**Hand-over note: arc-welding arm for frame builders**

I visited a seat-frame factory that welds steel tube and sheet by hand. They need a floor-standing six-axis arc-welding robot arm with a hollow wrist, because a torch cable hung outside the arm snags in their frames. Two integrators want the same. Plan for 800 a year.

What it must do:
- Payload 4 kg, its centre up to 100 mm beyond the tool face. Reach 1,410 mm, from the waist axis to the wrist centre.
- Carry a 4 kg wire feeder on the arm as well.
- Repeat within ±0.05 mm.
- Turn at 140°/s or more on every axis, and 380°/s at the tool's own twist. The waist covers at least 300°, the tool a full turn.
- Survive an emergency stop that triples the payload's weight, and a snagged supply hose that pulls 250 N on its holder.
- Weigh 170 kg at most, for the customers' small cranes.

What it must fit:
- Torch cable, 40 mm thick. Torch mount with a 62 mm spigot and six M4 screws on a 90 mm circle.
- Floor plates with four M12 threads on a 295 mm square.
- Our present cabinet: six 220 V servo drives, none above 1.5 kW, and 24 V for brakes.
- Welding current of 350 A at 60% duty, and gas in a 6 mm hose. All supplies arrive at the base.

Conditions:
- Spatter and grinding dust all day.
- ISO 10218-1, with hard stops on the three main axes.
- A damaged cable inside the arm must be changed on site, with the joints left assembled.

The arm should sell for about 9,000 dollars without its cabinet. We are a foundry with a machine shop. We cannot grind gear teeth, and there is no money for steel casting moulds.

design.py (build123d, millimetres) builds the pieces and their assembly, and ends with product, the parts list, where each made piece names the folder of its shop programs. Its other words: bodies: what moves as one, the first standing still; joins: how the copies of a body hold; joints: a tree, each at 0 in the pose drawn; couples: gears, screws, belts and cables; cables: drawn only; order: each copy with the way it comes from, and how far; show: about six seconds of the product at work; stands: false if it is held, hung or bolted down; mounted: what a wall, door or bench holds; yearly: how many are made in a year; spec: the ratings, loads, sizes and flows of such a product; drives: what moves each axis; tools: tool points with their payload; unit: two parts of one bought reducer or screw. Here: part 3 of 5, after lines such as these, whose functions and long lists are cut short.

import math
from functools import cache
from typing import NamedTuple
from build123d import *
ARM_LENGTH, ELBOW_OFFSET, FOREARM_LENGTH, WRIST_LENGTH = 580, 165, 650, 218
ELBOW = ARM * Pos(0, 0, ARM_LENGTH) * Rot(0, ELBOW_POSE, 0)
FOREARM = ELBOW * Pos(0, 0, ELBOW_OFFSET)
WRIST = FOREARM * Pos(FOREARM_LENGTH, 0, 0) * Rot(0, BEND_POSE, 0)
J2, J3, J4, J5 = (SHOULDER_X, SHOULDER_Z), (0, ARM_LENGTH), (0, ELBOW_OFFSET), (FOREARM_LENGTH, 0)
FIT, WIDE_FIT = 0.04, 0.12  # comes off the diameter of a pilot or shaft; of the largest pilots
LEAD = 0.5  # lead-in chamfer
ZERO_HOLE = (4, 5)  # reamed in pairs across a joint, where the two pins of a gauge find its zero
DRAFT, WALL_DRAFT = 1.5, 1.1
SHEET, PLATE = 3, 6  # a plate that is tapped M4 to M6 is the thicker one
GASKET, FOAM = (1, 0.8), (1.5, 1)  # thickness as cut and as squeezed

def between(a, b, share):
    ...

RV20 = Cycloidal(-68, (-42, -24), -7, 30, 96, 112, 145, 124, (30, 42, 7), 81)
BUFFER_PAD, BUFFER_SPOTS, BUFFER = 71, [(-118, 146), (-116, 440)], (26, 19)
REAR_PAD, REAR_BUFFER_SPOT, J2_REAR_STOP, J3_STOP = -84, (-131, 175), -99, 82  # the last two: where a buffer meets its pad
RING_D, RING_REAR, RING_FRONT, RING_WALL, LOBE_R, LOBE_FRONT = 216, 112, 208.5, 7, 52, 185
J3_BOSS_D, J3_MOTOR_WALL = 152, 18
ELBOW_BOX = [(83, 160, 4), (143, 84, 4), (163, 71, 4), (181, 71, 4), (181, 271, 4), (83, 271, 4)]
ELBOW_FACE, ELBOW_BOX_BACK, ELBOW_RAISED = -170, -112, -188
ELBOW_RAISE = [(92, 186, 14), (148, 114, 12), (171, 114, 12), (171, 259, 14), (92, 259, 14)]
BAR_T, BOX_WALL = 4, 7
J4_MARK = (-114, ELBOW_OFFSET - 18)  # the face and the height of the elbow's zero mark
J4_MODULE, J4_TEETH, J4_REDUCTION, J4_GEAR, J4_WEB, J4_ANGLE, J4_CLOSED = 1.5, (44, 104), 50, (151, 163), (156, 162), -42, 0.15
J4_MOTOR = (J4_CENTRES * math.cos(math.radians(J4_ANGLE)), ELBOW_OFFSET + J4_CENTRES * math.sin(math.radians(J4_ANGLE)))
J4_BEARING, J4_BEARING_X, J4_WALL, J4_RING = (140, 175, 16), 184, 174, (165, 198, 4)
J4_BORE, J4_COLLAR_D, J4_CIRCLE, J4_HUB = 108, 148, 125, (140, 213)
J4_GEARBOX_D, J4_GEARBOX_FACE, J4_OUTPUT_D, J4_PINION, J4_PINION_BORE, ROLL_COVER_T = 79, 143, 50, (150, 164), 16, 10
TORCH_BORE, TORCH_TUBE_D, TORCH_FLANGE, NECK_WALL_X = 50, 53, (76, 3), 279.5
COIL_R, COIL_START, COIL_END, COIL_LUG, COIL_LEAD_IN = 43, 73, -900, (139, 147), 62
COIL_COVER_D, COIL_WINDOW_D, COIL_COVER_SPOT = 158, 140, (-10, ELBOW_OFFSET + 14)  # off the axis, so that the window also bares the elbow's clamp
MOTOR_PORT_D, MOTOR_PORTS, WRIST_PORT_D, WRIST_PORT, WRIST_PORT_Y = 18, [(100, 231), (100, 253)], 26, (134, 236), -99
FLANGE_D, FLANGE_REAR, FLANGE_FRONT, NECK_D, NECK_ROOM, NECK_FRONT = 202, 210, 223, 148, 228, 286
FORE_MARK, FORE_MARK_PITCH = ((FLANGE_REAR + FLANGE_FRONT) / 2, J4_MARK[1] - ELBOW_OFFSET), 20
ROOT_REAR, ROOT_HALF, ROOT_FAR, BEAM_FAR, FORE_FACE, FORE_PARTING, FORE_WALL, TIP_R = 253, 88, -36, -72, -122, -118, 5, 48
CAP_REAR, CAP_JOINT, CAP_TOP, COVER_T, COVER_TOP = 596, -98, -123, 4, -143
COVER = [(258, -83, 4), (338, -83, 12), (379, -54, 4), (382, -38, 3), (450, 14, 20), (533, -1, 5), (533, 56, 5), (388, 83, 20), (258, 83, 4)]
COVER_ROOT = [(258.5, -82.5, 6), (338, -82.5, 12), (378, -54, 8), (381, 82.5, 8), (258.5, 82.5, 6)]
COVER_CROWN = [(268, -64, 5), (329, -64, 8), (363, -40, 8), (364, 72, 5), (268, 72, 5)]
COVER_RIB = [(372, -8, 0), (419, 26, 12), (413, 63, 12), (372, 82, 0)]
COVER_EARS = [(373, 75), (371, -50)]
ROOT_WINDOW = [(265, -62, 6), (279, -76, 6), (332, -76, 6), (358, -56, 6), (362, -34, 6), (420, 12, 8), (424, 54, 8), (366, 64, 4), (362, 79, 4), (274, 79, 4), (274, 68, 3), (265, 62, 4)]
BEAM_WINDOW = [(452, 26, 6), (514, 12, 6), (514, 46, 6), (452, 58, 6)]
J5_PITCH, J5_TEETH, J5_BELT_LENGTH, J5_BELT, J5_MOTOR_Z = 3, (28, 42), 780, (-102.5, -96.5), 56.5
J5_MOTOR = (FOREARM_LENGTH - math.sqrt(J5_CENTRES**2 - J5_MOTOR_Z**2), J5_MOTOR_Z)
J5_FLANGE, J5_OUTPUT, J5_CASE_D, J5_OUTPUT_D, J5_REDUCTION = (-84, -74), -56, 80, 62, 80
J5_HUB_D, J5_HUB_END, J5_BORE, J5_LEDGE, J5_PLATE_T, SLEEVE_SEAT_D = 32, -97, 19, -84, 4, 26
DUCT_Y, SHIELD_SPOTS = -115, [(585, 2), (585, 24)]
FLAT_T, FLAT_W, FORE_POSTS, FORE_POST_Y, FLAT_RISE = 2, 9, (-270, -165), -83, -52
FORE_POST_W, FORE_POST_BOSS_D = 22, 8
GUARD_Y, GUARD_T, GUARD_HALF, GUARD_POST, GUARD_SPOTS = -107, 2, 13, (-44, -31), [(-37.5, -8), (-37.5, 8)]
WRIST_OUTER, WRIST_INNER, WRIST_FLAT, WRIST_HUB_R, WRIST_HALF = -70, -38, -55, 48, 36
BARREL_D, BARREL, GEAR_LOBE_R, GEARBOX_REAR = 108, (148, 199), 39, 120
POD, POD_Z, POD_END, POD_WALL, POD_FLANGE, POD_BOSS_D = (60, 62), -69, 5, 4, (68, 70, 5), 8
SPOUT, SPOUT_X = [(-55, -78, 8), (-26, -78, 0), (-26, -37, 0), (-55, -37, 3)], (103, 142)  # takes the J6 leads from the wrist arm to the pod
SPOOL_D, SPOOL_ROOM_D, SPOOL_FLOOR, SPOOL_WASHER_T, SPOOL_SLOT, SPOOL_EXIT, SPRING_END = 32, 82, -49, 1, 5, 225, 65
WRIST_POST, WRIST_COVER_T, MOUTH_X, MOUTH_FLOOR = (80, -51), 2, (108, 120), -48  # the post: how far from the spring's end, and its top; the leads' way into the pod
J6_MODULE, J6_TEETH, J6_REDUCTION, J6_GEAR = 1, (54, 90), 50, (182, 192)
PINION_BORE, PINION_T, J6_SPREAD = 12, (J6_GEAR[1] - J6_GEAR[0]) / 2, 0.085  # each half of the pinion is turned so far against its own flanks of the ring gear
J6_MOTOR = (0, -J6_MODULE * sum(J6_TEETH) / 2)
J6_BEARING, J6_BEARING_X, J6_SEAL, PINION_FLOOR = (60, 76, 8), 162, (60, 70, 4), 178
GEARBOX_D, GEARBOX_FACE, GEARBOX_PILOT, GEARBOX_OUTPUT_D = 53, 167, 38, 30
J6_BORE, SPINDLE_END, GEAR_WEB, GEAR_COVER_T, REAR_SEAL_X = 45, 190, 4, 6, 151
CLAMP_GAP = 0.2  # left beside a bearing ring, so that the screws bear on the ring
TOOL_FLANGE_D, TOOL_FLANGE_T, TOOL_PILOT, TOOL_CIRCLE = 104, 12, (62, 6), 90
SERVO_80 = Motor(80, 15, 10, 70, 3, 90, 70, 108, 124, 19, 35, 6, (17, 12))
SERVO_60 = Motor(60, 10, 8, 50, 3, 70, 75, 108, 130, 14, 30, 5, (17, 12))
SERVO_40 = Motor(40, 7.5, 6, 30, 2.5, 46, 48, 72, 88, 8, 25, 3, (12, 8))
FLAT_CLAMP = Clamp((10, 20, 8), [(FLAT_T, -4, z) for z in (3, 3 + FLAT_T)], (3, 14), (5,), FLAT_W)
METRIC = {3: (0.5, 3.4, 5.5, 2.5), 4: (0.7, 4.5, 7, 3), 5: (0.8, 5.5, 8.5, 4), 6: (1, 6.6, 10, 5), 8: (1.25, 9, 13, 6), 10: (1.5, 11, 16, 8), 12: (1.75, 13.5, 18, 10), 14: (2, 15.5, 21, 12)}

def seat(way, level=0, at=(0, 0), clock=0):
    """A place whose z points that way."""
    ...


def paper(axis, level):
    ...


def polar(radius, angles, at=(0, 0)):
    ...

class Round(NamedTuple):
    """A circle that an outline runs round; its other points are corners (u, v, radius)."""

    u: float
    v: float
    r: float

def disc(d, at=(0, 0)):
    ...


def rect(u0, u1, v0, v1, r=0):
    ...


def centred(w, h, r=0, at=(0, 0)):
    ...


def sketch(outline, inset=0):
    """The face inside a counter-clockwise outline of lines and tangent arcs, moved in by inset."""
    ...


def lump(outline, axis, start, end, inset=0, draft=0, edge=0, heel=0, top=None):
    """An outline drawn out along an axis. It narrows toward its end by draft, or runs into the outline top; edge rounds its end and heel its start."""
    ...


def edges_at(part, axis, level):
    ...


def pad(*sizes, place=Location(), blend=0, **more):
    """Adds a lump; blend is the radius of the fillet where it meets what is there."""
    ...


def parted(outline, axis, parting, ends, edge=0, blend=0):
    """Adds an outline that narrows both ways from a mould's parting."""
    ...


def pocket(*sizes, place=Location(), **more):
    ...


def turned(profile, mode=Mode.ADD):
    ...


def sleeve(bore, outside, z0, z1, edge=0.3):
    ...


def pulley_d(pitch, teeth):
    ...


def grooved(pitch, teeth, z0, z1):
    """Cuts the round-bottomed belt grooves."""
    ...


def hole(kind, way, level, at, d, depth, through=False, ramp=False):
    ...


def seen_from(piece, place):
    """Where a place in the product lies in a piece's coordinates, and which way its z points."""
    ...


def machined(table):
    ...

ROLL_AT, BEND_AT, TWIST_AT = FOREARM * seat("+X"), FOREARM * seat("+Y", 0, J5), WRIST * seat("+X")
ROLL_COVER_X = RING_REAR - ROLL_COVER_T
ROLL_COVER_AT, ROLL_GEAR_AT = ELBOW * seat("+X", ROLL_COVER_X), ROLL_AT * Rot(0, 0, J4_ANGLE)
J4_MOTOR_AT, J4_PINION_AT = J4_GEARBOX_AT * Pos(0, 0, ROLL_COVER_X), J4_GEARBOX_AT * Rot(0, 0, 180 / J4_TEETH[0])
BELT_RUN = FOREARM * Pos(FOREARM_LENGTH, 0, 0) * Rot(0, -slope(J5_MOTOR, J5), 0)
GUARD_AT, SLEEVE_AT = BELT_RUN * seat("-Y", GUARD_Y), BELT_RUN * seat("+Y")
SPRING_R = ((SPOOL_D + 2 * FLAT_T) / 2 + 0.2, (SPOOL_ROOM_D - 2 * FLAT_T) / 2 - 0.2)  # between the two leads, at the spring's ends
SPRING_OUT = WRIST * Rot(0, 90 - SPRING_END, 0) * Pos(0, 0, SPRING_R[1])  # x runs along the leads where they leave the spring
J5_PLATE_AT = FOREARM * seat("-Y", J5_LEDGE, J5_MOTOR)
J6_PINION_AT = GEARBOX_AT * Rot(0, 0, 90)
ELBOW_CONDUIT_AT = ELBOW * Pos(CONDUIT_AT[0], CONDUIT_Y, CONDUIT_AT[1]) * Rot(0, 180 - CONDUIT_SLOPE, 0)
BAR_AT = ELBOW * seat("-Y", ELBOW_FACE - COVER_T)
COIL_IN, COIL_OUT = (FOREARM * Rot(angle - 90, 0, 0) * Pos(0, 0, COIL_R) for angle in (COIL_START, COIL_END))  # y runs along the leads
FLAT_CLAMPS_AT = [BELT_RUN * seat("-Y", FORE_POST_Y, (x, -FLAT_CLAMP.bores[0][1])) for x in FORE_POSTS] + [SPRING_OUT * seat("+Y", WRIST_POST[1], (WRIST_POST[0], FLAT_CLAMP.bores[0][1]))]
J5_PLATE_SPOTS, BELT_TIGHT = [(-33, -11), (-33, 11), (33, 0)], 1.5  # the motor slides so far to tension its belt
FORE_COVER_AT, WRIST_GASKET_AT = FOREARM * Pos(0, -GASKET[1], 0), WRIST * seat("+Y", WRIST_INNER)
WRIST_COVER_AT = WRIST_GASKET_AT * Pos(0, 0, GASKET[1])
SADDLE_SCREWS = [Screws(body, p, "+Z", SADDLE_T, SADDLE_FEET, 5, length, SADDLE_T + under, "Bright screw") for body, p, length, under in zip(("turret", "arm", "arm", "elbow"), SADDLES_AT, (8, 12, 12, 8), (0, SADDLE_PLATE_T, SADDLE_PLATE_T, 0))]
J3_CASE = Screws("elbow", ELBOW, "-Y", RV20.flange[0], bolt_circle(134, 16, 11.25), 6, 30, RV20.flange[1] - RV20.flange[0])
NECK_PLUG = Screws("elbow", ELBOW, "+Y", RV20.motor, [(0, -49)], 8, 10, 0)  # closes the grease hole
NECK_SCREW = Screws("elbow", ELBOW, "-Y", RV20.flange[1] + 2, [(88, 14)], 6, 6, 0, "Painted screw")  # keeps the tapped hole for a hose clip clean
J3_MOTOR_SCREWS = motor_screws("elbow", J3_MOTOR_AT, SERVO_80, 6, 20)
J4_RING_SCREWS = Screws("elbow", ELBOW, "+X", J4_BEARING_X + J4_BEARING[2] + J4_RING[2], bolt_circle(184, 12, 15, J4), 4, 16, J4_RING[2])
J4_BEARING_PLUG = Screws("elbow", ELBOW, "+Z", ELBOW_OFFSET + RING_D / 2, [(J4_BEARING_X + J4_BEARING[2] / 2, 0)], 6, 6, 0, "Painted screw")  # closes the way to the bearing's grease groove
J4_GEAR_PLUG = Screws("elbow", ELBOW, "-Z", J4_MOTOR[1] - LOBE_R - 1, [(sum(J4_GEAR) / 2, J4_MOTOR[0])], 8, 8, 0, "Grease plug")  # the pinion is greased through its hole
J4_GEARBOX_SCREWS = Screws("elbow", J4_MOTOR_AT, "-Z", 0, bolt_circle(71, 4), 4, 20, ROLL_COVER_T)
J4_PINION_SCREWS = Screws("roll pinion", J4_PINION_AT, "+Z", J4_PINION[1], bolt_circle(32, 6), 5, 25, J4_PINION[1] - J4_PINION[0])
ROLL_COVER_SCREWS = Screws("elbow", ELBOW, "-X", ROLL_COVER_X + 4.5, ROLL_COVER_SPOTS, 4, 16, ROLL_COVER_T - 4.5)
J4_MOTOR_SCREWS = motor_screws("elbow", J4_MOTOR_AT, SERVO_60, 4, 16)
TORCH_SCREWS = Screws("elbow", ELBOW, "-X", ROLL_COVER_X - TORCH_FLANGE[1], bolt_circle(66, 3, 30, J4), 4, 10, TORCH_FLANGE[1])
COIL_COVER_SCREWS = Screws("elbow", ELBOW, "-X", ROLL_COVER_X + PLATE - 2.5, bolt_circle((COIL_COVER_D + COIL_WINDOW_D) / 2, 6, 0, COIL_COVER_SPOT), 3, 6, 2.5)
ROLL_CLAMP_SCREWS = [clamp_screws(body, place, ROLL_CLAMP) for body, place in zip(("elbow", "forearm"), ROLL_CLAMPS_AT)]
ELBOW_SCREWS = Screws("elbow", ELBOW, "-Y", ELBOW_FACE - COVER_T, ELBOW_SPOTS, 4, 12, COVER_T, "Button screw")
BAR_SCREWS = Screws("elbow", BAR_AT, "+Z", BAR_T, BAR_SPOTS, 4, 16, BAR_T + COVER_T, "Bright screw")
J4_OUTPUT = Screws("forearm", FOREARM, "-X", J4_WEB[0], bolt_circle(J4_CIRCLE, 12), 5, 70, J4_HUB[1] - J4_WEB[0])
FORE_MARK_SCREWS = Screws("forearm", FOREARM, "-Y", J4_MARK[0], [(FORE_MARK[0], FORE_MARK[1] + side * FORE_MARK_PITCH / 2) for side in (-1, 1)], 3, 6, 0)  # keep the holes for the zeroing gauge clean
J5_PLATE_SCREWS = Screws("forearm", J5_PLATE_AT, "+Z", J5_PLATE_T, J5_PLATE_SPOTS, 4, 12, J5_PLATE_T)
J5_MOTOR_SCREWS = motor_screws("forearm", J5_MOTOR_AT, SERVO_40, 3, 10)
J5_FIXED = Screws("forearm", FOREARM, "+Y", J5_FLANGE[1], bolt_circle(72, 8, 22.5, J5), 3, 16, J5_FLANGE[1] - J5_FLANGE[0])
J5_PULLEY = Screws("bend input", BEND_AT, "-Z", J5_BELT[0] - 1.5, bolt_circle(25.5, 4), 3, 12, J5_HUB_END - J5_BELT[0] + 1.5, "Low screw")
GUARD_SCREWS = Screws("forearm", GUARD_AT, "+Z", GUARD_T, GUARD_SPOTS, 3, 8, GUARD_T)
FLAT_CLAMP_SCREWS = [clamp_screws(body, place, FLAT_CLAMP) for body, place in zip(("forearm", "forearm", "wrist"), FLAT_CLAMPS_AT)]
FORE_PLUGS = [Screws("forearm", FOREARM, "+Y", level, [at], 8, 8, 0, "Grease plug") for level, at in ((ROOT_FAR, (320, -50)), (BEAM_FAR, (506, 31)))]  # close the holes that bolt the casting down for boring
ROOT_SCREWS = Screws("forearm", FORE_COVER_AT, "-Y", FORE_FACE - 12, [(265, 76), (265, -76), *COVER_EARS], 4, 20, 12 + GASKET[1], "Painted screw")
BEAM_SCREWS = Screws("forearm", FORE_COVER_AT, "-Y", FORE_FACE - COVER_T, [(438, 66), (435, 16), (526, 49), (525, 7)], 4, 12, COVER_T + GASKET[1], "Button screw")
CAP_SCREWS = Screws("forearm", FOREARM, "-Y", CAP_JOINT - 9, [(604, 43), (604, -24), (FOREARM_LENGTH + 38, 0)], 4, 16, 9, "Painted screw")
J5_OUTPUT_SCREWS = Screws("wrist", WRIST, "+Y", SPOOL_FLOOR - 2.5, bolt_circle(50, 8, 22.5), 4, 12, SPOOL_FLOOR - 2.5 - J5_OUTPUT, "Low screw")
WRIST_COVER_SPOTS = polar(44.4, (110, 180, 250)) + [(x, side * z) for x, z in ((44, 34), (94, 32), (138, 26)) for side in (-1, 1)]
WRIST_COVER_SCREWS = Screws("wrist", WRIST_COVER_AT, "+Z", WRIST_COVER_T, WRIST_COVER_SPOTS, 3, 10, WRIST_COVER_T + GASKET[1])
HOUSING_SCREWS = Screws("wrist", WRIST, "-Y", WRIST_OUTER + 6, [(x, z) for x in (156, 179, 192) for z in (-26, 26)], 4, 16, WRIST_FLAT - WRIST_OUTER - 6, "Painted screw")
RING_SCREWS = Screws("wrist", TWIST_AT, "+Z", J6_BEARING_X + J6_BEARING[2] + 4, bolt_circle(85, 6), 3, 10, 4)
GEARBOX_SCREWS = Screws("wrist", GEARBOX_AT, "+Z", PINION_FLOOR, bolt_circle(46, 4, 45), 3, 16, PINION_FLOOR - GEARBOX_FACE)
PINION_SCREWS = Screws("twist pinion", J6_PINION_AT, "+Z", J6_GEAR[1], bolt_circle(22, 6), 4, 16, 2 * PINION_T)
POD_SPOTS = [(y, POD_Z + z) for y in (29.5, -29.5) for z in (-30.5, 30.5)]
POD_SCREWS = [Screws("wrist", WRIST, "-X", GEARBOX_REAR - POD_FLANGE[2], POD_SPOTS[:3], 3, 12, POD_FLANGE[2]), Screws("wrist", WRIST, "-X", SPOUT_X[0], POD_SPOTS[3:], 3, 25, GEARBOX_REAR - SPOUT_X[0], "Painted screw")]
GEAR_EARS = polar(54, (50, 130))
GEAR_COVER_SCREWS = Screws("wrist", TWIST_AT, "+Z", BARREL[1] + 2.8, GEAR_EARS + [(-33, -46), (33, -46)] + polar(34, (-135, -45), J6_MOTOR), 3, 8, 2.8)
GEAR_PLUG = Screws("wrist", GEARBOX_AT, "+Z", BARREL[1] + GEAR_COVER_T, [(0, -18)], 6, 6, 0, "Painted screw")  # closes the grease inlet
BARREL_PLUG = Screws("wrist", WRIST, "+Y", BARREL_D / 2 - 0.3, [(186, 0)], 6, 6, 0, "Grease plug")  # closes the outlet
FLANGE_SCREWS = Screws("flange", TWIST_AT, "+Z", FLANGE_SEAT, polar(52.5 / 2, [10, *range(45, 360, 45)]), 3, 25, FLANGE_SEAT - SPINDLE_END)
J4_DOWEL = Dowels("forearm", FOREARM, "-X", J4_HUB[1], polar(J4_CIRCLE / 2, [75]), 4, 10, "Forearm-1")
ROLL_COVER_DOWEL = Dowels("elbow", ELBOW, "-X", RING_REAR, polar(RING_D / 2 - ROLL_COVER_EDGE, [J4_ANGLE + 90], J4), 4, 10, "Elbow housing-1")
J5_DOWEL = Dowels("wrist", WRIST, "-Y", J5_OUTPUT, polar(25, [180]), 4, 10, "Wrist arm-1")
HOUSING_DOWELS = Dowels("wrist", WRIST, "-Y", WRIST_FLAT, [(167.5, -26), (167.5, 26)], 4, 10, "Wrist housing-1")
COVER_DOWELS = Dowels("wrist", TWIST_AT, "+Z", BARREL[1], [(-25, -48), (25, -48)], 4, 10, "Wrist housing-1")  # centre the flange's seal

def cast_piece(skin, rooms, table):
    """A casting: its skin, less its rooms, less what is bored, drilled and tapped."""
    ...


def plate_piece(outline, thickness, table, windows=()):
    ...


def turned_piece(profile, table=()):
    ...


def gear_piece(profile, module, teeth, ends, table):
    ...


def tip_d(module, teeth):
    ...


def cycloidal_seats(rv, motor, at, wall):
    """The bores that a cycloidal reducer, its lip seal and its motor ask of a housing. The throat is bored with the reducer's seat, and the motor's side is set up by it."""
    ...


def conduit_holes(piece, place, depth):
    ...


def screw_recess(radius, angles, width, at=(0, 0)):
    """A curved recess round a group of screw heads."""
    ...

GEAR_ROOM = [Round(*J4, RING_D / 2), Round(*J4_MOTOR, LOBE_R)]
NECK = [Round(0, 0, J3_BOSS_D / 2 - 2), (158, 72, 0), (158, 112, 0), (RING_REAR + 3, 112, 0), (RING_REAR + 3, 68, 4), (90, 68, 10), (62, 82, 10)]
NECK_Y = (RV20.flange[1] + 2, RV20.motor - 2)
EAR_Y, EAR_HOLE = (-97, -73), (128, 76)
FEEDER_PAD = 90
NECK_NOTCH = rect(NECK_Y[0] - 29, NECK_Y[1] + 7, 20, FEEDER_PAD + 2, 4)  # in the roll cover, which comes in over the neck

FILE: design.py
@cache
def elbow_housing_skin():
    with BuildPart() as elbow:
        pad(disc(RING_D, J4), "X", LOBE_FRONT - 10, RING_FRONT, edge=2)
        pad(GEAR_ROOM, "X", RING_REAR, LOBE_FRONT, inset=-1, edge=6, blend=6)
        with BuildPart(mode=Mode.PRIVATE) as box:
            pad(ELBOW_BOX, "Y", ELBOW_FACE, -2, inset=0.6, draft=-WALL_DRAFT)
            pocket(rect(0, RING_REAR + 2, 0, 300), "Y", ELBOW_BOX_BACK, 0)
        add(box.part)
        parted(disc(J3_BOSS_D), "Y", 0, (RV20.flange[1], RV20.motor))
        parted(NECK, "Y", 0, NECK_Y, edge=3, blend=6)
        pad([(-20, 36, 0), (-20, 90, 0), (-62, 90, 0), (-62, 74, 0)], "X", 126, 118)  # gusset on the box's side
        pad([(24, 14, 0), (40, 14, 0), (76, 44, 0), (24, 70, 0)], "X", 122, 114)  # gusset on the motor's side
        pad(rect(12, 58, -18, 24, 4), "Z", 50, FEEDER_PAD, edge=3)  # pad for the wire feeder's bracket
        pad([(86, 60, 4), (130, 60, 3), (156, 84, 0), (140, 110, 0), (115, 100, 0), (115, 82, 3), (97, 82, 6)], "Y", *EAR_Y, edge=2, heel=2)  # ear: the stop block meets its tip if J3 overruns upward
        pad(rect(190, RING_FRONT - 1, J4_MARK[1] - 9, J4_MARK[1] + 9, 2), "Y", -98, J4_MARK[0], edge=1.5)
        pad(rect(LOBE_FRONT - 2, RING_FRONT - 2, -22, 22, 3), "Z", ELBOW_OFFSET - RING_D / 2 + 6, ELBOW_OFFSET - RING_D / 2 - 2.5, edge=1.5)  # flat under the ring
        pad(centred(28, 30, 4, BUFFER_SPOTS[1]), "X", BUFFER_PAD + BUFFER[1] + 24, BUFFER_PAD + BUFFER[1], edge=1.5, place=Rot(0, -J3_STOP, 0) * Pos(0, 0, -ARM_LENGTH))  # pad for the arm's buffer
    return elbow.part


@cache
def elbow_housing_rooms():
    """The J4 gears' room, the junction box, the J3 reducer's chamber and the neck's slot."""
    with BuildPart() as gears:
        with BuildPart(mode=Mode.PRIVATE) as lobe:
            pad(GEAR_ROOM, "X", RING_REAR + 10, LOBE_FRONT - RING_WALL, inset=RING_WALL - 1, edge=3)
            pocket(disc(RING_D - 4, J4), "X", J4_WALL, LOBE_FRONT)
        add(lobe.part)
        pad(GEAR_ROOM, "X", RING_REAR - 22, RING_REAR + 14, inset=10)
        pocket([(-35, 0, 0), (41, 0, 0), (41, 81, 4), (-35, 81, 4)], "X", RING_REAR - 23, LOBE_FRONT)
        pocket(rect(-57, 41, 70, FEEDER_PAD + 7.5, 4), "X", RING_REAR - 23, RING_REAR + 8)  # land for the cover
        pad(disc(WRIST_PORT_D + 2, WRIST_PORT), "Y", WRIST_PORT_Y + BOX_WALL, -40)
        pocket(rect(-COIL_LEAD_IN - 8, 8 - COIL_LEAD_IN, -12, 44, 3), "X", *COIL_LUG, place=ELBOW.inverse() * COIL_IN)  # lug for the coil's clamp
    with BuildPart() as box:
        pad(ELBOW_BOX, "Y", ELBOW_FACE + 9, ELBOW_BOX_BACK - BOX_WALL, inset=BOX_WALL, draft=-WALL_DRAFT)
        pad([(RING_REAR + 9, 132, 0), (152, 91, 4), (173, 91, 4), (173, 263, 4), (RING_REAR + 9, 263, 4)], "Y", ELBOW_BOX_BACK - 10, -45, inset=-1, draft=WALL_DRAFT)
        pocket(disc(RING_D + 3, J4), "X", RING_REAR, RING_FRONT)
        pocket(disc(WRIST_PORT_D + 14, WRIST_PORT), "Y", WRIST_PORT_Y, -40)
        pad([(95, 170, 4), (154, 95, 4), (169, 95, 4), (169, 259, 8), (95, 259, 8)], "Y", ELBOW_FACE - 22, ELBOW_FACE + 14)
    reducer = lump(disc(RV20.pilot_d - 4), "Y", RV20.flange[1] - 22, RV20.motor - J3_MOTOR_WALL, draft=2, edge=4)
    slot = lump([(113, -2, 0), (158, 51, 0), (131, 62, 6), (96, 21, 6)], "Y", 3, 19, edge=3, heel=3)
    return gears.part, box.part, reducer, slot


RING_FLOOR = J4_BEARING_X + J4_BEARING[2] - CLAMP_GAP


def elbow_fixture_holes():
    """Three of the roll ring's holes go through, and bolt the casting down while its rear is milled."""
    return [h._replace(kind="drill", d=h.core, depth=RING_FLOOR - J4_WALL, through=True) for h in J4_RING_SCREWS.tapped(ELBOW)[2::4]]


def elbow_housing_holes():
    return [
        hole("bore", "+X", RING_FRONT, J4, RING_D - 2 * RING_WALL, RING_FRONT - RING_FLOOR),
        hole("fit", "+X", RING_FLOOR, J4, J4_BEARING[1], RING_FLOOR - J4_BEARING_X),
        hole("bore", "+X", J4_BEARING_X, J4, J4_RING[0], J4_BEARING_X - J4_WALL, True),
        *cycloidal_seats(RV20, SERVO_80, (0, 0), J3_MOTOR_WALL),
        *(hole("drill", "+Y", ELBOW_BOX_BACK, at, MOTOR_PORT_D, BOX_WALL) for at in MOTOR_PORTS), hole("bore", "-Y", WRIST_PORT_Y, WRIST_PORT, WRIST_PORT_D, BOX_WALL, True),
        hole("drill", "-Y", EAR_Y[0], EAR_HOLE, 12, EAR_Y[1] - EAR_Y[0]),  # to lash the arm in transport
        *(hole("tap", "+Z", FEEDER_PAD, (x, 3), 6, 9) for x in (24, 46)),
        *conduit_holes(ELBOW, ELBOW_CONDUIT_AT, BOX_WALL),
        *J4_RING_SCREWS.tapped(ELBOW), *ROLL_COVER_SCREWS.tapped(ELBOW), *ROLL_COVER_DOWEL.pressed(ELBOW), *ROLL_CLAMP_SCREWS[0].tapped(ELBOW, COIL_LUG[1] - COIL_LUG[0]), *NECK_PLUG.tapped(ELBOW, J3_MOTOR_WALL),
        *J4_GEAR_PLUG.tapped(ELBOW, RING_WALL), *J4_BEARING_PLUG.tapped(ELBOW), *J4_BEARING_PLUG.holes(ELBOW, "drill", 3, 0, (RING_D - J4_BEARING[1]) / 2, True),
        hole("ream", "-X", -J3_BOSS_D / 2, (-12, 0), *ZERO_HOLE), hole("ream", "-Y", J4_MARK[0], (199, J4_MARK[1]), *ZERO_HOLE),
        *(h for s in (J3_CASE, J3_MOTOR_SCREWS, ELBOW_SCREWS, BAR_SCREWS, NECK_SCREW) for h in s.tapped(ELBOW)),
    ]


def make_elbow_housing():
    return cast_piece(elbow_housing_skin(), elbow_housing_rooms(), elbow_fixture_holes() + elbow_housing_holes())


@cache
def elbow_cover_skin():
    with BuildPart() as cover:
        pad(ELBOW_BOX, "Y", ELBOW_FACE, ELBOW_FACE - COVER_T, draft=5)
        pad(ELBOW_RAISE, "Y", ELBOW_FACE - COVER_T + 1, ELBOW_RAISED, inset=3, draft=25, edge=2, blend=3)
    return cover.part


@cache
def elbow_cover_rooms():
    return (lump(ELBOW_RAISE, "Y", ELBOW_FACE, ELBOW_RAISED + 6, inset=7, draft=25),)


def elbow_cover_holes():
    return ELBOW_SCREWS.clear(ELBOW) + BAR_SCREWS.clear(ELBOW, below=BAR_T) + SADDLE_SCREWS[3].tapped(ELBOW, 6)


def make_elbow_cover():
    return cast_piece(elbow_cover_skin(), elbow_cover_rooms(), elbow_cover_holes())


def conduit_bar_holes():
    return [h._replace(depth=BAR_T) for h in BAR_SCREWS.clear(BAR_AT)]


def make_conduit_bar():  # overhangs the conduits' glands, and keeps the torch hose off them
    return plate_piece([(74, 163, 3), (140, 79, 3), (154, 90, 3), (88, 174, 3)], BAR_T, conduit_bar_holes())


def roll_cover_holes():
    bores = [hole("fit", "+Z", ROLL_COVER_T, J4_MOTOR, SERVO_60.pilot, ROLL_COVER_T, True), hole("fit", "-Z", 0, COIL_COVER_SPOT, COIL_COVER_D, PLATE)]
    screws = ROLL_COVER_SCREWS.clear(ROLL_COVER_AT, sunk=ROLL_COVER_T - ROLL_COVER_SCREWS.grip) + J4_GEARBOX_SCREWS.clear(ROLL_COVER_AT)
    return bores + screws + ROLL_COVER_DOWEL.slipped(ROLL_COVER_AT) + J4_MOTOR_SCREWS.tapped(ROLL_COVER_AT, ROLL_COVER_T) + COIL_COVER_SCREWS.tapped(ROLL_COVER_AT, ROLL_COVER_T - PLATE)


def make_roll_cover():  # carries the J4 motor with its gearbox, and stays on when the coil is changed
    return plate_piece(GEAR_ROOM, ROLL_COVER_T, roll_cover_holes(), [NECK_NOTCH, disc(COIL_WINDOW_D, COIL_COVER_SPOT)])


def coil_cover_holes():
    bore = hole("fit", "-Z", 0, J4, TORCH_TUBE_D + 0.2, PLATE, True)
    return [bore, *COIL_COVER_SCREWS.clear(ROLL_COVER_AT, sunk=PLATE - COIL_COVER_SCREWS.grip), *TORCH_SCREWS.tapped(ROLL_COVER_AT, PLATE)]


def make_coil_cover():  # lies flush in the roll cover, and carries the torch tube
    return plate_piece(disc(COIL_COVER_D - WIDE_FIT, COIL_COVER_SPOT), PLATE, coil_cover_holes())


TORCH_TUBE = [
    (TORCH_BORE, ROLL_COVER_X - TORCH_FLANGE[1], 2), (TORCH_FLANGE[0], ROLL_COVER_X - TORCH_FLANGE[1], LEAD), (TORCH_FLANGE[0], ROLL_COVER_X, LEAD), (TORCH_TUBE_D, ROLL_COVER_X),
    (TORCH_TUBE_D, NECK_FRONT, LEAD), (TORCH_BORE, NECK_FRONT, 0.8),
]


def torch_tube_holes():
    return TORCH_SCREWS.clear(ROLL_AT)


def make_torch_tube():  # leads the torch hose through J4, apart from the leads; its nose runs in the forearm
    return turned_piece(TORCH_TUBE, torch_tube_holes())


J4_RACE_X, J4_SLEEVE_D, J4_HUB_END = J4_BEARING_X + J4_BEARING[2], J4_BORE + 5, J4_WEB[1] + 2 * CLAMP_GAP
ROLL_HUB = [
    (J4_BORE, J4_HUB[0], 1.5), (J4_SLEEVE_D, J4_HUB[0], 0.3), (J4_SLEEVE_D, J4_HUB_END), (J4_BEARING[0], J4_HUB_END, 1), (J4_BEARING[0], J4_RACE_X),
    (J4_COLLAR_D - WIDE_FIT, J4_RACE_X, 0.3), (J4_COLLAR_D - WIDE_FIT, J4_HUB[1], LEAD), (J4_BORE, J4_HUB[1], 1),
]
ROLL_GEAR_BORE, ROLL_GEAR_D = J4_BEARING[0] - 0.04, tip_d(J4_MODULE, J4_TEETH[1])
ROLL_GEAR = [
    (J4_SLEEVE_D + 1, J4_WEB[0], LEAD), (J4_CIRCLE + 12, J4_WEB[0]), (J4_CIRCLE + 12, J4_GEAR[0], LEAD), (ROLL_GEAR_D, J4_GEAR[0], LEAD), (ROLL_GEAR_D, J4_GEAR[1], LEAD), (J4_COLLAR_D, J4_GEAR[1]),
    (J4_COLLAR_D, J4_BEARING_X, 0.3), (ROLL_GEAR_BORE, J4_BEARING_X, LEAD), (ROLL_GEAR_BORE, J4_WEB[1]), (J4_SLEEVE_D + 1, J4_WEB[1], LEAD),
]
ROLL_PINION = sleeve(J4_PINION_BORE, tip_d(J4_MODULE, J4_TEETH[0]), *J4_PINION, LEAD)
ROLL_RING = sleeve(*J4_RING[:2], J4_RACE_X, J4_RACE_X + J4_RING[2])


def roll_hub_holes():
    return J4_OUTPUT.clear(ROLL_AT, below=J4_HUB_END - J4_WEB[0]) + J4_DOWEL.slipped(ROLL_AT)


def make_roll_hub():  # its anodised bore guides the coil, and its sleeve keeps that off the screws' heads
    return turned_piece(ROLL_HUB, roll_hub_holes())


def roll_gear_holes():
    return [h._replace(depth=J4_WEB[1] - J4_WEB[0]) for h in J4_OUTPUT.clear(ROLL_GEAR_AT)]


def make_roll_gear():  # pressed on the hub; the forearm's screws draw it against the bearing's inner ring
    return gear_piece(ROLL_GEAR, J4_MODULE, J4_TEETH[1], J4_GEAR, roll_gear_holes())


def roll_pinion_holes():
    return J4_PINION_SCREWS.clear(J4_PINION_AT)


def make_roll_pinion():
    return gear_piece(ROLL_PINION, J4_MODULE, J4_TEETH[0], J4_PINION, roll_pinion_holes())


def roll_ring_holes():
    return J4_RING_SCREWS.clear(ROLL_AT)


def make_roll_ring():  # clamps the bearing's outer ring
    return turned_piece(ROLL_RING, roll_ring_holes())


# ================================================================ forearm
FORE_SIDE = [(ROOT_REAR, -ROOT_HALF, 12), (340, -ROOT_HALF, 25), (466, 0, 40), Round(*J5, TIP_R), (388, ROOT_HALF, 80), (ROOT_REAR, ROOT_HALF, 12)]
FORE_PLAN = [(240, FORE_FACE, 0), (720, FORE_FACE, 0), (720, BEAM_FAR, 0), (478, BEAM_FAR, 120), (372, ROOT_FAR, 90), (240, ROOT_FAR, 0)]
MOTOR_BULGE = rect(258, J5_MOTOR[0] + 32, J5_MOTOR_Z - 28, J5_MOTOR_Z + 28, 10)
CLIP_BOSS = (246, -42)


@cache
def forearm_skin():
    with BuildPart() as forearm:
        pad(FORE_SIDE, "Y", FORE_FACE - 5, 0, inset=-0.5, draft=WALL_DRAFT)
        add(lump(FORE_PLAN, "Z", -100, 100), mode=Mode.INTERSECT)
        fillet([e for e in forearm.edges() if all((e @ t).Y > BEAM_FAR - 0.1 for t in (0, 0.5, 1))], 8)
        fillet(edges_at(forearm, "Y", FORE_FACE), 4)
        pad([Round(*between(*FORE_SIDE[1:3], share), 2.2) for share in (0.1, 0.82)], "Y", FORE_PARTING, FORE_PARTING + 11, draft=WALL_DRAFT, edge=1.5)  # band along the lower flank
        pocket(rect(CAP_REAR, 720, -70, 80), "Y", CAP_JOINT, FORE_FACE - 5)
        pad(rect(*GUARD_POST, -GUARD_HALF, GUARD_HALF, 3), "Y", GUARD_Y, CAP_JOINT + 1, draft=-2, place=FOREARM.inverse() * BELT_RUN)
        pad(disc(NECK_D), "X", FLANGE_FRONT - 2, NECK_FRONT, edge=26, blend=6)
        add(seat("+X") * turned_piece([(0, FLANGE_REAR), (FLANGE_D, FLANGE_REAR), (FLANGE_D, FLANGE_FRONT, 5), (0, FLANGE_FRONT + 4)]))
        pad(centred(FLANGE_FRONT - FLANGE_REAR - 2, FORE_MARK_PITCH + 12, 2, FORE_MARK), "Y", -88, J4_MARK[0], edge=1.5)
        pad(MOTOR_BULGE, "Y", ROOT_FAR - 12, 34, draft=WALL_DRAFT, edge=9, blend=6)
        pad(disc(22, CLIP_BOSS), "Y", 40, 66, draft=2, edge=3, blend=6)  # for a clip of the torch's sensor lead
    return forearm.part

@cache
def forearm_rooms():
    """One room from the J4 bore through the root and the beam to the tip."""
    along_belt = FOREARM.inverse() * BELT_RUN
    with BuildPart() as room:
        pad(FORE_SIDE, "Y", DUCT_Y, 0, inset=FORE_WALL + 0.5, draft=WALL_DRAFT)
        add(lump(FORE_PLAN, "Z", -100, 100, inset=FORE_WALL), mode=Mode.INTERSECT)
        pocket(rect(CAP_REAR - 7, 720, -70, 80), "Y", -60, FORE_FACE)
        pocket(rect(ROOT_REAR, 364, 25, 100), "Y", J5_LEDGE + 3, J5_LEDGE + 10)  # web under the motor plate
        pocket(centred(78, 42, 5, J5_MOTOR), "Y", J5_LEDGE, J5_LEDGE + 5)
        for x in FORE_POSTS:  # each a rib as thick as the wall, with a boss for the clamp's screw
            middle = -FLAT_CLAMP.bores[0][1]
            for outline in (centred(FORE_WALL, FORE_POST_W, 2, (x, middle)), disc(FORE_POST_BOSS_D, (x, middle + FLAT_CLAMP.spots[0]))):
                pocket(outline, "Y", FORE_POST_Y, ROOT_FAR, draft=-WALL_DRAFT, place=along_belt)
        pad(centred(51, 47, 4, J5_MOTOR), "Y", J5_LEDGE - 6, 28, draft=WALL_DRAFT, edge=3)
        pad(rect(3, 24, 40, 72, 6), "X", 267.5, J5_MOTOR[0] - 20)
        pad(ROOT_WINDOW, "Y", FORE_FACE - 22, FORE_FACE + 12)
        pad(BEAM_WINDOW, "Y", FORE_FACE - 22, FORE_FACE + 12)
        pad([(560, -12, 0), (FOREARM_LENGTH, -24, 0), (FOREARM_LENGTH, 25, 0), (560, 38, 0)], "Y", -94, DUCT_Y)
        pad(disc(52, J5), "Y", -94, FORE_FACE - 10)
        pad(rect(FLAT_RISE - 20, GUARD_POST[0] - 2, -10, 10, 4), "Y", -96, -79, draft=2, place=along_belt)  # where the J6 leads rise
        pocket(rect(*GUARD_POST, -GUARD_HALF, GUARD_HALF, 3), "Y", GUARD_Y, -90, draft=-2, place=along_belt)
        pad(disc(NECK_D - 2 * FORE_WALL - 2), "X", NECK_ROOM, NECK_WALL_X - 2, edge=19, heel=5)
        pad(disc(J4_BORE - 2), "X", FLANGE_REAR - 22, NECK_ROOM + 2)
        pocket(rect(-9, 9, -13, 14, 3), "X", FLANGE_REAR - 23, NECK_ROOM, place=FOREARM.inverse() * COIL_OUT)  # lug for the coil's clamp
        pad(disc(TORCH_BORE - 2), "X", FLANGE_REAR - 22, NECK_FRONT + 22)
    return (room.part,)


def forearm_holes():
    return [
        hole("fit", "-X", FLANGE_REAR, (0, 0), J4_COLLAR_D, J4_HUB[1] - FLANGE_REAR),
        hole("bore", "-X", J4_HUB[1], (0, 0), TORCH_TUBE_D + 5, NECK_WALL_X - J4_HUB[1]),
        hole("fit", "-X", NECK_WALL_X, (0, 0), TORCH_TUBE_D + 0.4, NECK_FRONT - NECK_WALL_X + 0.5, True),
        hole("fit", "+Y", BEAM_FAR, J5, J5_CASE_D, BEAM_FAR - J5_FLANGE[0]),
        hole("bore", "+Y", J5_FLANGE[0], J5, J5_HUB_D + 8, 11, True),
        hole("ream", "-Y", J4_MARK[0], FORE_MARK, *ZERO_HOLE), hole("ream", "-Z", -TIP_R, (FOREARM_LENGTH, -84), *ZERO_HOLE), hole("tap", "+Y", 66, CLIP_BOSS, 5, 7), *(hole("tap", "-Y", FORE_FACE, at, 3, 4) for at in SHIELD_SPOTS),
        *J4_DOWEL.pressed(FOREARM), *J4_OUTPUT.tapped(FOREARM, NECK_ROOM - J4_HUB[1]), *J5_PLATE_SCREWS.tapped(FOREARM, 10),
        *(h for s in (FORE_MARK_SCREWS, ROLL_CLAMP_SCREWS[1], J5_FIXED, CAP_SCREWS, GUARD_SCREWS, *FLAT_CLAMP_SCREWS[:2]) for h in s.tapped(FOREARM)),
        *(h for s in (ROOT_SCREWS, BEAM_SCREWS) for h in s.tapped(FOREARM, DUCT_Y - FORE_FACE)), *(h for s in FORE_PLUGS for h in s.tapped(FOREARM, FORE_WALL)),
    ]


def make_forearm():
    return cast_piece(forearm_skin(), forearm_rooms(), forearm_holes())


@cache
def forearm_cover_skin():
    with BuildPart() as cover:
        pad(COVER, "Y", FORE_FACE, FORE_FACE - COVER_T, draft=5)
        pad(COVER_ROOT, "Y", FORE_FACE - 2, COVER_TOP + 3, draft=3, edge=3)
        for at in COVER_EARS:
            pad(disc(24, at), "Y", FORE_FACE, COVER_TOP + 6, draft=3, edge=2)
        pad(COVER_CROWN, "Y", COVER_TOP + 4, COVER_TOP - 1, draft=40, blend=3)
        pad(COVER_RIB, "Y", FORE_FACE - 2, FORE_FACE - 12, inset=1, draft=15, edge=2, blend=3)
        pocket([(388, 18, 2), (406, 31, 4), (402, 56, 4), (388, 63, 2)], "Y", FORE_FACE - 13, FORE_FACE - 8, draft=25)
        pad([Round(386, -28, 2.5), Round(428, 4, 2.5)], "Y", FORE_FACE - 2, FORE_FACE - COVER_T - 2, draft=10)  # bead along the edge
    return cover.part


@cache
def forearm_cover_rooms():
    outline = [(265, -64, 5), (278, -76, 5), (335, -76, 8), (358, -58, 5), (362, -40, 5), (373, -34, 3), (374, 62, 4), (361, 76, 5), (278, 76, 5), (265, 64, 5)]
    return (lump(outline, "Y", FORE_FACE, COVER_TOP + 7, draft=3, edge=2),)


def forearm_cover_holes():
    return ROOT_SCREWS.clear(FORE_COVER_AT, sunk=7) + BEAM_SCREWS.clear(FORE_COVER_AT)


def make_forearm_cover():
    return cast_piece(forearm_cover_skin(), forearm_cover_rooms(), forearm_cover_holes())


FORE_GASKET_AT, CAP_GASKET_AT = FOREARM * seat("-Y", FORE_FACE), FOREARM * seat("+X", CAP_REAR)


def make_forearm_gasket():
    return plate_piece(COVER, GASKET[0], [], [ROOT_WINDOW, BEAM_WINDOW, *(disc(METRIC[4][1], tuple(seen_from(FORE_GASKET_AT, p)[0])[:2]) for p in ROOT_SCREWS.places + BEAM_SCREWS.places)])


def make_cap_gasket():  # self-adhesive; closes the seam behind the tip cap, round the belt's way
    outer, inner = FORE_FACE + 0.5, CAP_TOP + 6
    return plate_piece([(outer, -31, 14), (CAP_JOINT, -34, 0), (CAP_JOINT, -19, 0), (inner, -19, 8), (inner, 35, 8), (CAP_JOINT, 35, 0), (CAP_JOINT, 55.5, 0), (outer, 52, 14)], FOAM[0], [])


@cache
def tip_cap_skin():
    """Lofted through sections (level, how far the flanks and the tip stand in), and cut off at its rear."""
    rows = [(CAP_JOINT, 0, 0), (CAP_JOINT - 8, 0.8, 1), (CAP_JOINT - 15, 2.6, 4), (CAP_JOINT - 21, 7, 10), (CAP_TOP, 16, 18)]
    with BuildPart() as cap:
        loft([paper("Y", y) * sketch([(540, -19.5, 0), Round(FOREARM_LENGTH - back, 0, TIP_R), (540, 64.6, 0)], inset) for y, inset, back in rows])
        pocket(rect(520, CAP_REAR + FOAM[1], CAP_TOP - 1, CAP_JOINT + 1), "Z", -70, 80)
    return cap.part


@cache
def tip_cap_rooms():
    return (lump([(570, -13, 0), Round(*J5, 29), (570, 35, 0)], "Y", CAP_JOINT, CAP_TOP + 6, draft=3, edge=8),)


def tip_cap_holes():
    return CAP_SCREWS.clear(FOREARM, sunk=CAP_JOINT - CAP_TOP - CAP_SCREWS.grip)


def make_tip_cap():
    return cast_piece(tip_cap_skin(), tip_cap_rooms(), tip_cap_holes())


SLEEVE_D, SLEEVE_BORE, SLEEVE_NOTCH = J5_BORE - 1, 15.4, 3


def belt_guard_holes():
    return GUARD_SCREWS.clear(GUARD_AT)


def make_belt_guard():  # carries the J6 leads over the J5 pulley; its tongue keeps the cable sleeve from turning
    with BuildPart() as guard:
        add(plate_piece([(GUARD_POST[0], GUARD_HALF, 3), (GUARD_POST[0], -GUARD_HALF, 3), Round(0, 0, GUARD_HALF)], GUARD_T, belt_guard_holes(), [disc(SLEEVE_D + 0.3)]))
        pad(rect(SLEEVE_BORE / 2, SLEEVE_D / 2 + 1, 0.15 - SLEEVE_NOTCH / 2, SLEEVE_NOTCH / 2 - 0.15), "Z", 0, GUARD_T)
    return guard.part


def slots(spots, d, back, ahead):
    return [[Round(u - back, v, d / 2), Round(u + ahead, v, d / 2)] for u, v in spots]


def bend_motor_plate_holes():
    return [hole("fit", "-Z", 0, (0, 0), SERVO_40.pilot, J5_PLATE_T, True), *J5_MOTOR_SCREWS.tapped(J5_PLATE_AT, J5_PLATE_T)]


def make_bend_motor_plate():  # its slots set the belt's tension
    return plate_piece(centred(82, 43, 5), J5_PLATE_T, bend_motor_plate_holes(), slots(J5_PLATE_SPOTS, 4.5, BELT_TIGHT, BELT_TIGHT))


BEND_PULLEY_D = pulley_d(J5_PITCH, J5_TEETH[1])
BEND_PULLEY = [(J5_BORE, J5_BELT[0] - 1.5, 1), (BEND_PULLEY_D, J5_BELT[0] - 1.5, 0.3), (BEND_PULLEY_D, J5_HUB_END + 2, 0.3), (J5_HUB_D, J5_HUB_END + 2, LEAD), (J5_HUB_D, J5_HUB_END), (J5_BORE, J5_HUB_END)]


def bend_pulley_holes():
    return J5_PULLEY.clear(BEND_AT)


def make_bend_pulley():
    with BuildPart() as pulley:
        turned(BEND_PULLEY)
        grooved(J5_PITCH, J5_TEETH[1], BEND_PULLEY[0][1], BEND_PULLEY[2][1])
        machined(bend_pulley_holes())
    return pulley.part


# ================================================================ wrist
WRIST_SIDE = [Round(0, 0, WRIST_HUB_R), (78, -WRIST_HALF, 80), (BARREL[1], -WRIST_HALF, 5), (BARREL[1], WRIST_HALF, 5), (78, WRIST_HALF, 80)]
WRIST_STEP, WRIST_POCKET = BARREL[0] - 3, rect(55, 132, -28, 28, 8)
WRIST_PAD, WRIST_PAD_TOP = rect(56, 80, -12, 20, 2), WRIST_OUTER - 1.2
# The leads' channels out of the spring's room and into the pod: width, floor and ends
CHANNELS = [
    (SPOOL_SLOT, SPOOL_FLOOR, [((p := (WRIST.inverse() * SPRING_OUT * Pos(x, 0, -0.6)).position).X, p.Z) for x in (0, 48)]),
    (MOUTH_X[1] - MOUTH_X[0], MOUTH_FLOOR, [(sum(MOUTH_X) / 2, z) for z in (-20, -44)]),
]


@cache
def wrist_arm_skin():
    with BuildPart() as arm:
        pad(WRIST_SIDE, "Y", WRIST_INNER, WRIST_OUTER, draft=DRAFT, edge=4)
        pad(WRIST_PAD, "Y", WRIST_OUTER + 1, WRIST_PAD_TOP)
    return arm.part


@cache
def wrist_arm_rooms():
    """The pocket with the post for the leads' clamp, and the step that the wrist housing sits in."""
    with BuildPart() as hollow:
        pad(WRIST_POCKET, "Y", WRIST_INNER + 5, WRIST_OUTER + 6, draft=3, edge=3)
        pocket(centred(12, 22, 3), "Z", 0, -20, draft=-3, place=WRIST.inverse() * FLAT_CLAMPS_AT[2])
    return hollow.part, lump(rect(WRIST_STEP, BARREL[1] + 5, -40, 40), "Y", WRIST_FLAT, WRIST_INNER + 5)


def wrist_arm_holes():
    return [
        hole("fit", "-Y", WRIST_OUTER, (0, 0), J5_OUTPUT_D, J5_OUTPUT - WRIST_OUTER),
        hole("bore", "+Y", WRIST_INNER, (0, 0), SPOOL_ROOM_D, WRIST_INNER - SPOOL_FLOOR), hole("fit", "+Y", SPOOL_FLOOR, (0, 0), SLEEVE_SEAT_D, SPOOL_FLOOR - J5_OUTPUT, True),
        *J5_DOWEL.pressed(WRIST), *HOUSING_DOWELS.slipped(WRIST), *J5_OUTPUT_SCREWS.clear(WRIST, sunk=2.5), *HOUSING_SCREWS.clear(WRIST, sunk=6), *WRIST_COVER_SCREWS.tapped(WRIST), *FLAT_CLAMP_SCREWS[2].tapped(WRIST),
        hole("ream", "-Z", 0.6 - WRIST_HUB_R, (0, -62), *ZERO_HOLE),
    ]


def make_wrist_arm():
    channels = [lump([Round(*end, width / 2) for end in ends], "Y", WRIST_INNER, floor) for width, floor, ends in CHANNELS]
    return cast_piece(wrist_arm_skin(), [*wrist_arm_rooms(), *channels], wrist_arm_holes())


SLEEVE_ENDS, SPOOL_FOOT, JOURNAL_D = (GUARD_Y - GUARD_T - 0.5, WRIST_INNER + 0.3), SPOOL_FLOOR + SPOOL_WASHER_T + 0.1, SLEEVE_SEAT_D - 0.2
CABLE_SLEEVE = [
    (SLEEVE_BORE, SLEEVE_ENDS[0], 0.7), (SLEEVE_D, SLEEVE_ENDS[0], 0.3), (SLEEVE_D, J5_OUTPUT + 0.5), (JOURNAL_D, J5_OUTPUT + 0.5, LEAD), (JOURNAL_D, SPOOL_FOOT),
    (SPOOL_D, SPOOL_FOOT, 0.3), (SPOOL_D, SLEEVE_ENDS[1], LEAD), (SLEEVE_BORE, SLEEVE_ENDS[1], LEAD),
]
SLOT_R, SLOT_CENTRE = SPRING_R[0] / 2, polar(SPRING_R[0] / 2, [-SPOOL_EXIT])[0]  # the slot curves from the bore into the spring's first turn
SLEEVE_NOTCH_ENDS = [(SLEEVE_BORE / 2 - 2, 0), (SLEEVE_D / 2 + 2, 0)]


def spool_slot(steps):
    return polar(SLOT_R, [180 - SPOOL_EXIT + 180 * k / steps for k in range(steps + 1)], SLOT_CENTRE)


def make_cable_sleeve():  # takes the J6 leads through the turning wave generator and pulley, passes their couplings, and is the clock spring's spool
    with BuildPart() as spool:
        turned(CABLE_SLEEVE)
        extrude(paper("Z", SPOOL_FOOT) * screw_recess(SLOT_R, [180 - SPOOL_EXIT + a for a in (0, 90, 180)], SPOOL_SLOT, SLOT_CENTRE), SLEEVE_ENDS[1] - SPOOL_FOOT, (0, 0, 1), mode=Mode.SUBTRACT)
        pocket([Round(*end, SLEEVE_NOTCH / 2) for end in SLEEVE_NOTCH_ENDS], "Z", SLEEVE_ENDS[0], GUARD_Y + 1)
    return spool.part


def make_spool_washer():  # the clock spring slides on it, over the screws' heads
    return plate_piece(disc(SPOOL_ROOM_D - 0.6), SPOOL_WASHER_T, [], [disc(SLEEVE_SEAT_D + 0.4)])


WRIST_COVER = [Round(0, 0, WRIST_HUB_R + 0.5), (78, -WRIST_HALF - 0.5, 80), (WRIST_STEP, -WRIST_HALF - 0.5, 4), (WRIST_STEP, WRIST_HALF + 0.5, 4), (78, WRIST_HALF + 0.5, 80)]


def wrist_cover_holes():
    return WRIST_COVER_SCREWS.clear(WRIST_COVER_AT)


def make_wrist_cover():
    return plate_piece(WRIST_COVER, WRIST_COVER_T, wrist_cover_holes())


def make_wrist_gasket():
    return plate_piece(WRIST_COVER, GASKET[0], [], [disc(SPOOL_ROOM_D - 2), rect(60, 128, -24, 24, 8), *(disc(METRIC[3][1], at) for at in WRIST_COVER_SPOTS)])


RACE_X, COLLAR_X = J6_BEARING_X + J6_BEARING[2], J6_BEARING_X - 6
GEAR_CASE = [Round(0, 0, BARREL_D / 2), (-39, -42, 10), Round(*J6_MOTOR, GEAR_LOBE_R), (39, -42, 10)]


@cache
def wrist_housing_skin():
    with BuildPart() as housing:
        pad(GEAR_CASE, "X", BARREL[1], BARREL[0], draft=WALL_DRAFT, edge=3)
        pad(centred(POD_FLANGE[0] + 1, POD_FLANGE[1] + 1, 5, (0, POD_Z)), "X", BARREL[0] + 6, GEARBOX_REAR, draft=WALL_DRAFT, blend=3)
        pad(rect(WRIST_FLAT - 2, -30, -WRIST_HALF, WRIST_HALF), "X", BARREL[1], BARREL[0] + 1, draft=WALL_DRAFT, blend=3)
        pad(SPOUT, "X", SPOUT_X[1], GEARBOX_REAR, draft=WALL_DRAFT)
        for at in GEAR_EARS:
            pad(disc(11, at), "X", BARREL[1], BARREL[1] - 14, draft=3, edge=2, blend=3)
        pocket(rect(BARREL[0] - 5, BARREL[1] + 5, -40, 40), "Y", WRIST_FLAT, WRIST_FLAT - 5)
    return housing.part


def wrist_housing_holes():
    ring_floor = RACE_X - CLAMP_GAP
    return [
        hole("bore", "+X", BARREL[1], (0, 0), 95, BARREL[1] - ring_floor),
        hole("fit", "+X", ring_floor, (0, 0), J6_BEARING[1], ring_floor - J6_BEARING_X),
        hole("fit", "+X", J6_BEARING_X, (0, 0), J6_SEAL[1], J6_BEARING_X - REAR_SEAL_X),
        hole("bore", "+X", REAR_SEAL_X, (0, 0), J6_BEARING[0] + 1, REAR_SEAL_X - BARREL[0], True),
        hole("bore", "+X", BARREL[1], J6_MOTOR, 60, BARREL[1] - PINION_FLOOR),
        hole("bore", "-X", GEARBOX_REAR, J6_MOTOR, GEARBOX_D + 2, GEARBOX_FACE - GEARBOX_REAR),
        hole("fit", "-X", GEARBOX_FACE, J6_MOTOR, GEARBOX_PILOT, PINION_FLOOR - GEARBOX_FACE, True),
        *BARREL_PLUG.tapped(WRIST, 6.5), *COVER_DOWELS.pressed(WRIST),
        *HOUSING_DOWELS.pressed(WRIST), *GEARBOX_SCREWS.clear(WRIST), *(h for s in (RING_SCREWS, GEAR_COVER_SCREWS, *POD_SCREWS, HOUSING_SCREWS) for h in s.tapped(WRIST)),
    ]


def make_wrist_housing():
    return cast_piece(wrist_housing_skin(), (), wrist_housing_holes())


@cache
def motor_pod_skin():
    with BuildPart() as pod:
        pad(centred(*POD_FLANGE[:2], 4.5, (0, POD_Z)), "X", GEARBOX_REAR, GEARBOX_REAR - POD_FLANGE[2], draft=3)
        pad(centred(*POD, 14, (0, POD_Z)), "X", GEARBOX_REAR - 1, POD_END, inset=-1, draft=WALL_DRAFT, edge=7, blend=1)
        pad(SPOUT, "X", GEARBOX_REAR, SPOUT_X[0], inset=0.4, draft=WALL_DRAFT, edge=2)
        pad([Round(*at, POD_BOSS_D / 2) for at in (POD_SPOTS[3], between(POD_SPOTS[3], J6_MOTOR, 0.2))], "X", GEARBOX_REAR, SPOUT_X[0], draft=WALL_DRAFT)  # boss for the screw that passes the spout
    return pod.part


@cache
def motor_pod_rooms():
    with BuildPart() as room:
        pad(centred(*POD, 14, (0, POD_Z)), "X", GEARBOX_REAR, POD_END + POD_WALL, inset=POD_WALL - 1, draft=WALL_DRAFT, edge=3)
        pad([(MOUTH_FLOOR, -56, 6), (-12, -56, 0), (-12, -44, 0), (WRIST_INNER, -44, 3), (WRIST_INNER, -30, 0), (MOUTH_FLOOR, -30, 0)], "X", *MOUTH_X[::-1])  # open to the joint face, so that the pod goes on over the leads
    return (room.part,)


def motor_pod_holes():
    return [h for screws in POD_SCREWS for h in screws.clear(WRIST)]


def make_motor_pod():
    return cast_piece(motor_pod_skin(), motor_pod_rooms(), motor_pod_holes())


GEAR_COVER_AT = TWIST_AT * Pos(0, 0, BARREL[1])


def gear_cover_holes():
    return [
        hole("fit", "-Z", 0, (0, 0), J6_SEAL[1], J6_SEAL[2] + 0.5), *GEAR_COVER_SCREWS.clear(GEAR_COVER_AT, sunk=GEAR_COVER_T - GEAR_COVER_SCREWS.grip),
        *GEAR_PLUG.tapped(GEAR_COVER_AT, GEAR_COVER_T), *(h._replace(through=True) for h in COVER_DOWELS.slipped(GEAR_COVER_AT)),
    ]


def make_gear_cover():
    with BuildPart() as cover:
        pad(GEAR_CASE, "Z", 0, GEAR_COVER_T)
        for at in GEAR_EARS:
            pad(disc(11, at), "Z", 0, GEAR_COVER_T)
        pocket(disc(J6_SEAL[0] + 2), "Z", 0, GEAR_COVER_T)
        machined(gear_cover_holes())
    return cover.part


SPINDLE_FACE, RING_GEAR_BORE = SPINDLE_END - 2 * CLAMP_GAP, J6_BEARING[0] - 0.5  # the ring gear is pressed on, and so stands true before the pinion is set
SPINDLE = [
    (J6_BORE, BARREL[0] + 1, 1.5), (J6_BEARING[0], BARREL[0] + 1, 1), (J6_BEARING[0], COLLAR_X), (65, COLLAR_X), (65, J6_BEARING_X), (J6_BEARING[0], J6_BEARING_X), (J6_BEARING[0], RACE_X - 0.3),
    (RING_GEAR_BORE + 0.03, RACE_X), (RING_GEAR_BORE + 0.03, SPINDLE_FACE, LEAD), (J6_BORE, SPINDLE_FACE, LEAD),
]
BEARING_RING = sleeve(71, 94, RACE_X, RACE_X + 4)
FLANGE_PILOT = SPINDLE_END + GEAR_WEB
RING_GEAR = [
    (J6_BORE, SPINDLE_END), (RING_GEAR_BORE, SPINDLE_END), (RING_GEAR_BORE, RACE_X, 1), (65, RACE_X, 0.3), (65, J6_GEAR[0]), (tip_d(J6_MODULE, J6_TEETH[1]), J6_GEAR[0], 0.3), (tip_d(J6_MODULE, J6_TEETH[1]), J6_GEAR[1], 0.3),
    (68, J6_GEAR[1]), (68, FLANGE_PILOT + 3, LEAD), (J6_SEAL[0], FLANGE_PILOT + 3, LEAD), (J6_SEAL[0], FLANGE_PILOT), (J6_BORE, FLANGE_PILOT),
]
PINION_ENDS = (J6_GEAR[0], J6_GEAR[0] + PINION_T)
WRIST_PINION = sleeve(PINION_BORE, tip_d(J6_MODULE, J6_TEETH[0]), *PINION_ENDS)
TOOL_FLANGE = [
    (J6_BORE, FLANGE_PILOT, LEAD), (J6_SEAL[0] - FIT, FLANGE_PILOT, LEAD), (J6_SEAL[0] - FIT, WRIST_LENGTH - TOOL_FLANGE_T), (TOOL_FLANGE_D, WRIST_LENGTH - TOOL_FLANGE_T, 1), (TOOL_FLANGE_D, WRIST_LENGTH, 1.5),
    (TOOL_PILOT[0], WRIST_LENGTH, LEAD), (TOOL_PILOT[0], WRIST_LENGTH - TOOL_PILOT[1]), (J6_BORE, WRIST_LENGTH - TOOL_PILOT[1], 0.3),
]


def spindle_holes():
    return FLANGE_SCREWS.tapped(TWIST_AT)


def make_spindle():
    return turned_piece(SPINDLE, spindle_holes())


def bearing_ring_holes():
    return RING_SCREWS.clear(TWIST_AT)


def make_bearing_ring():
    return turned_piece(BEARING_RING, bearing_ring_holes())


def ring_gear_holes():
    return FLANGE_SCREWS.clear(TWIST_AT, below=FLANGE_SCREWS.grip - GEAR_WEB)


def make_ring_gear():
    return gear_piece(RING_GEAR, J6_MODULE, J6_TEETH[1], J6_GEAR, ring_gear_holes())


def wrist_pinion_holes():
    return PINION_SCREWS.clear(J6_PINION_AT, below=PINION_T)
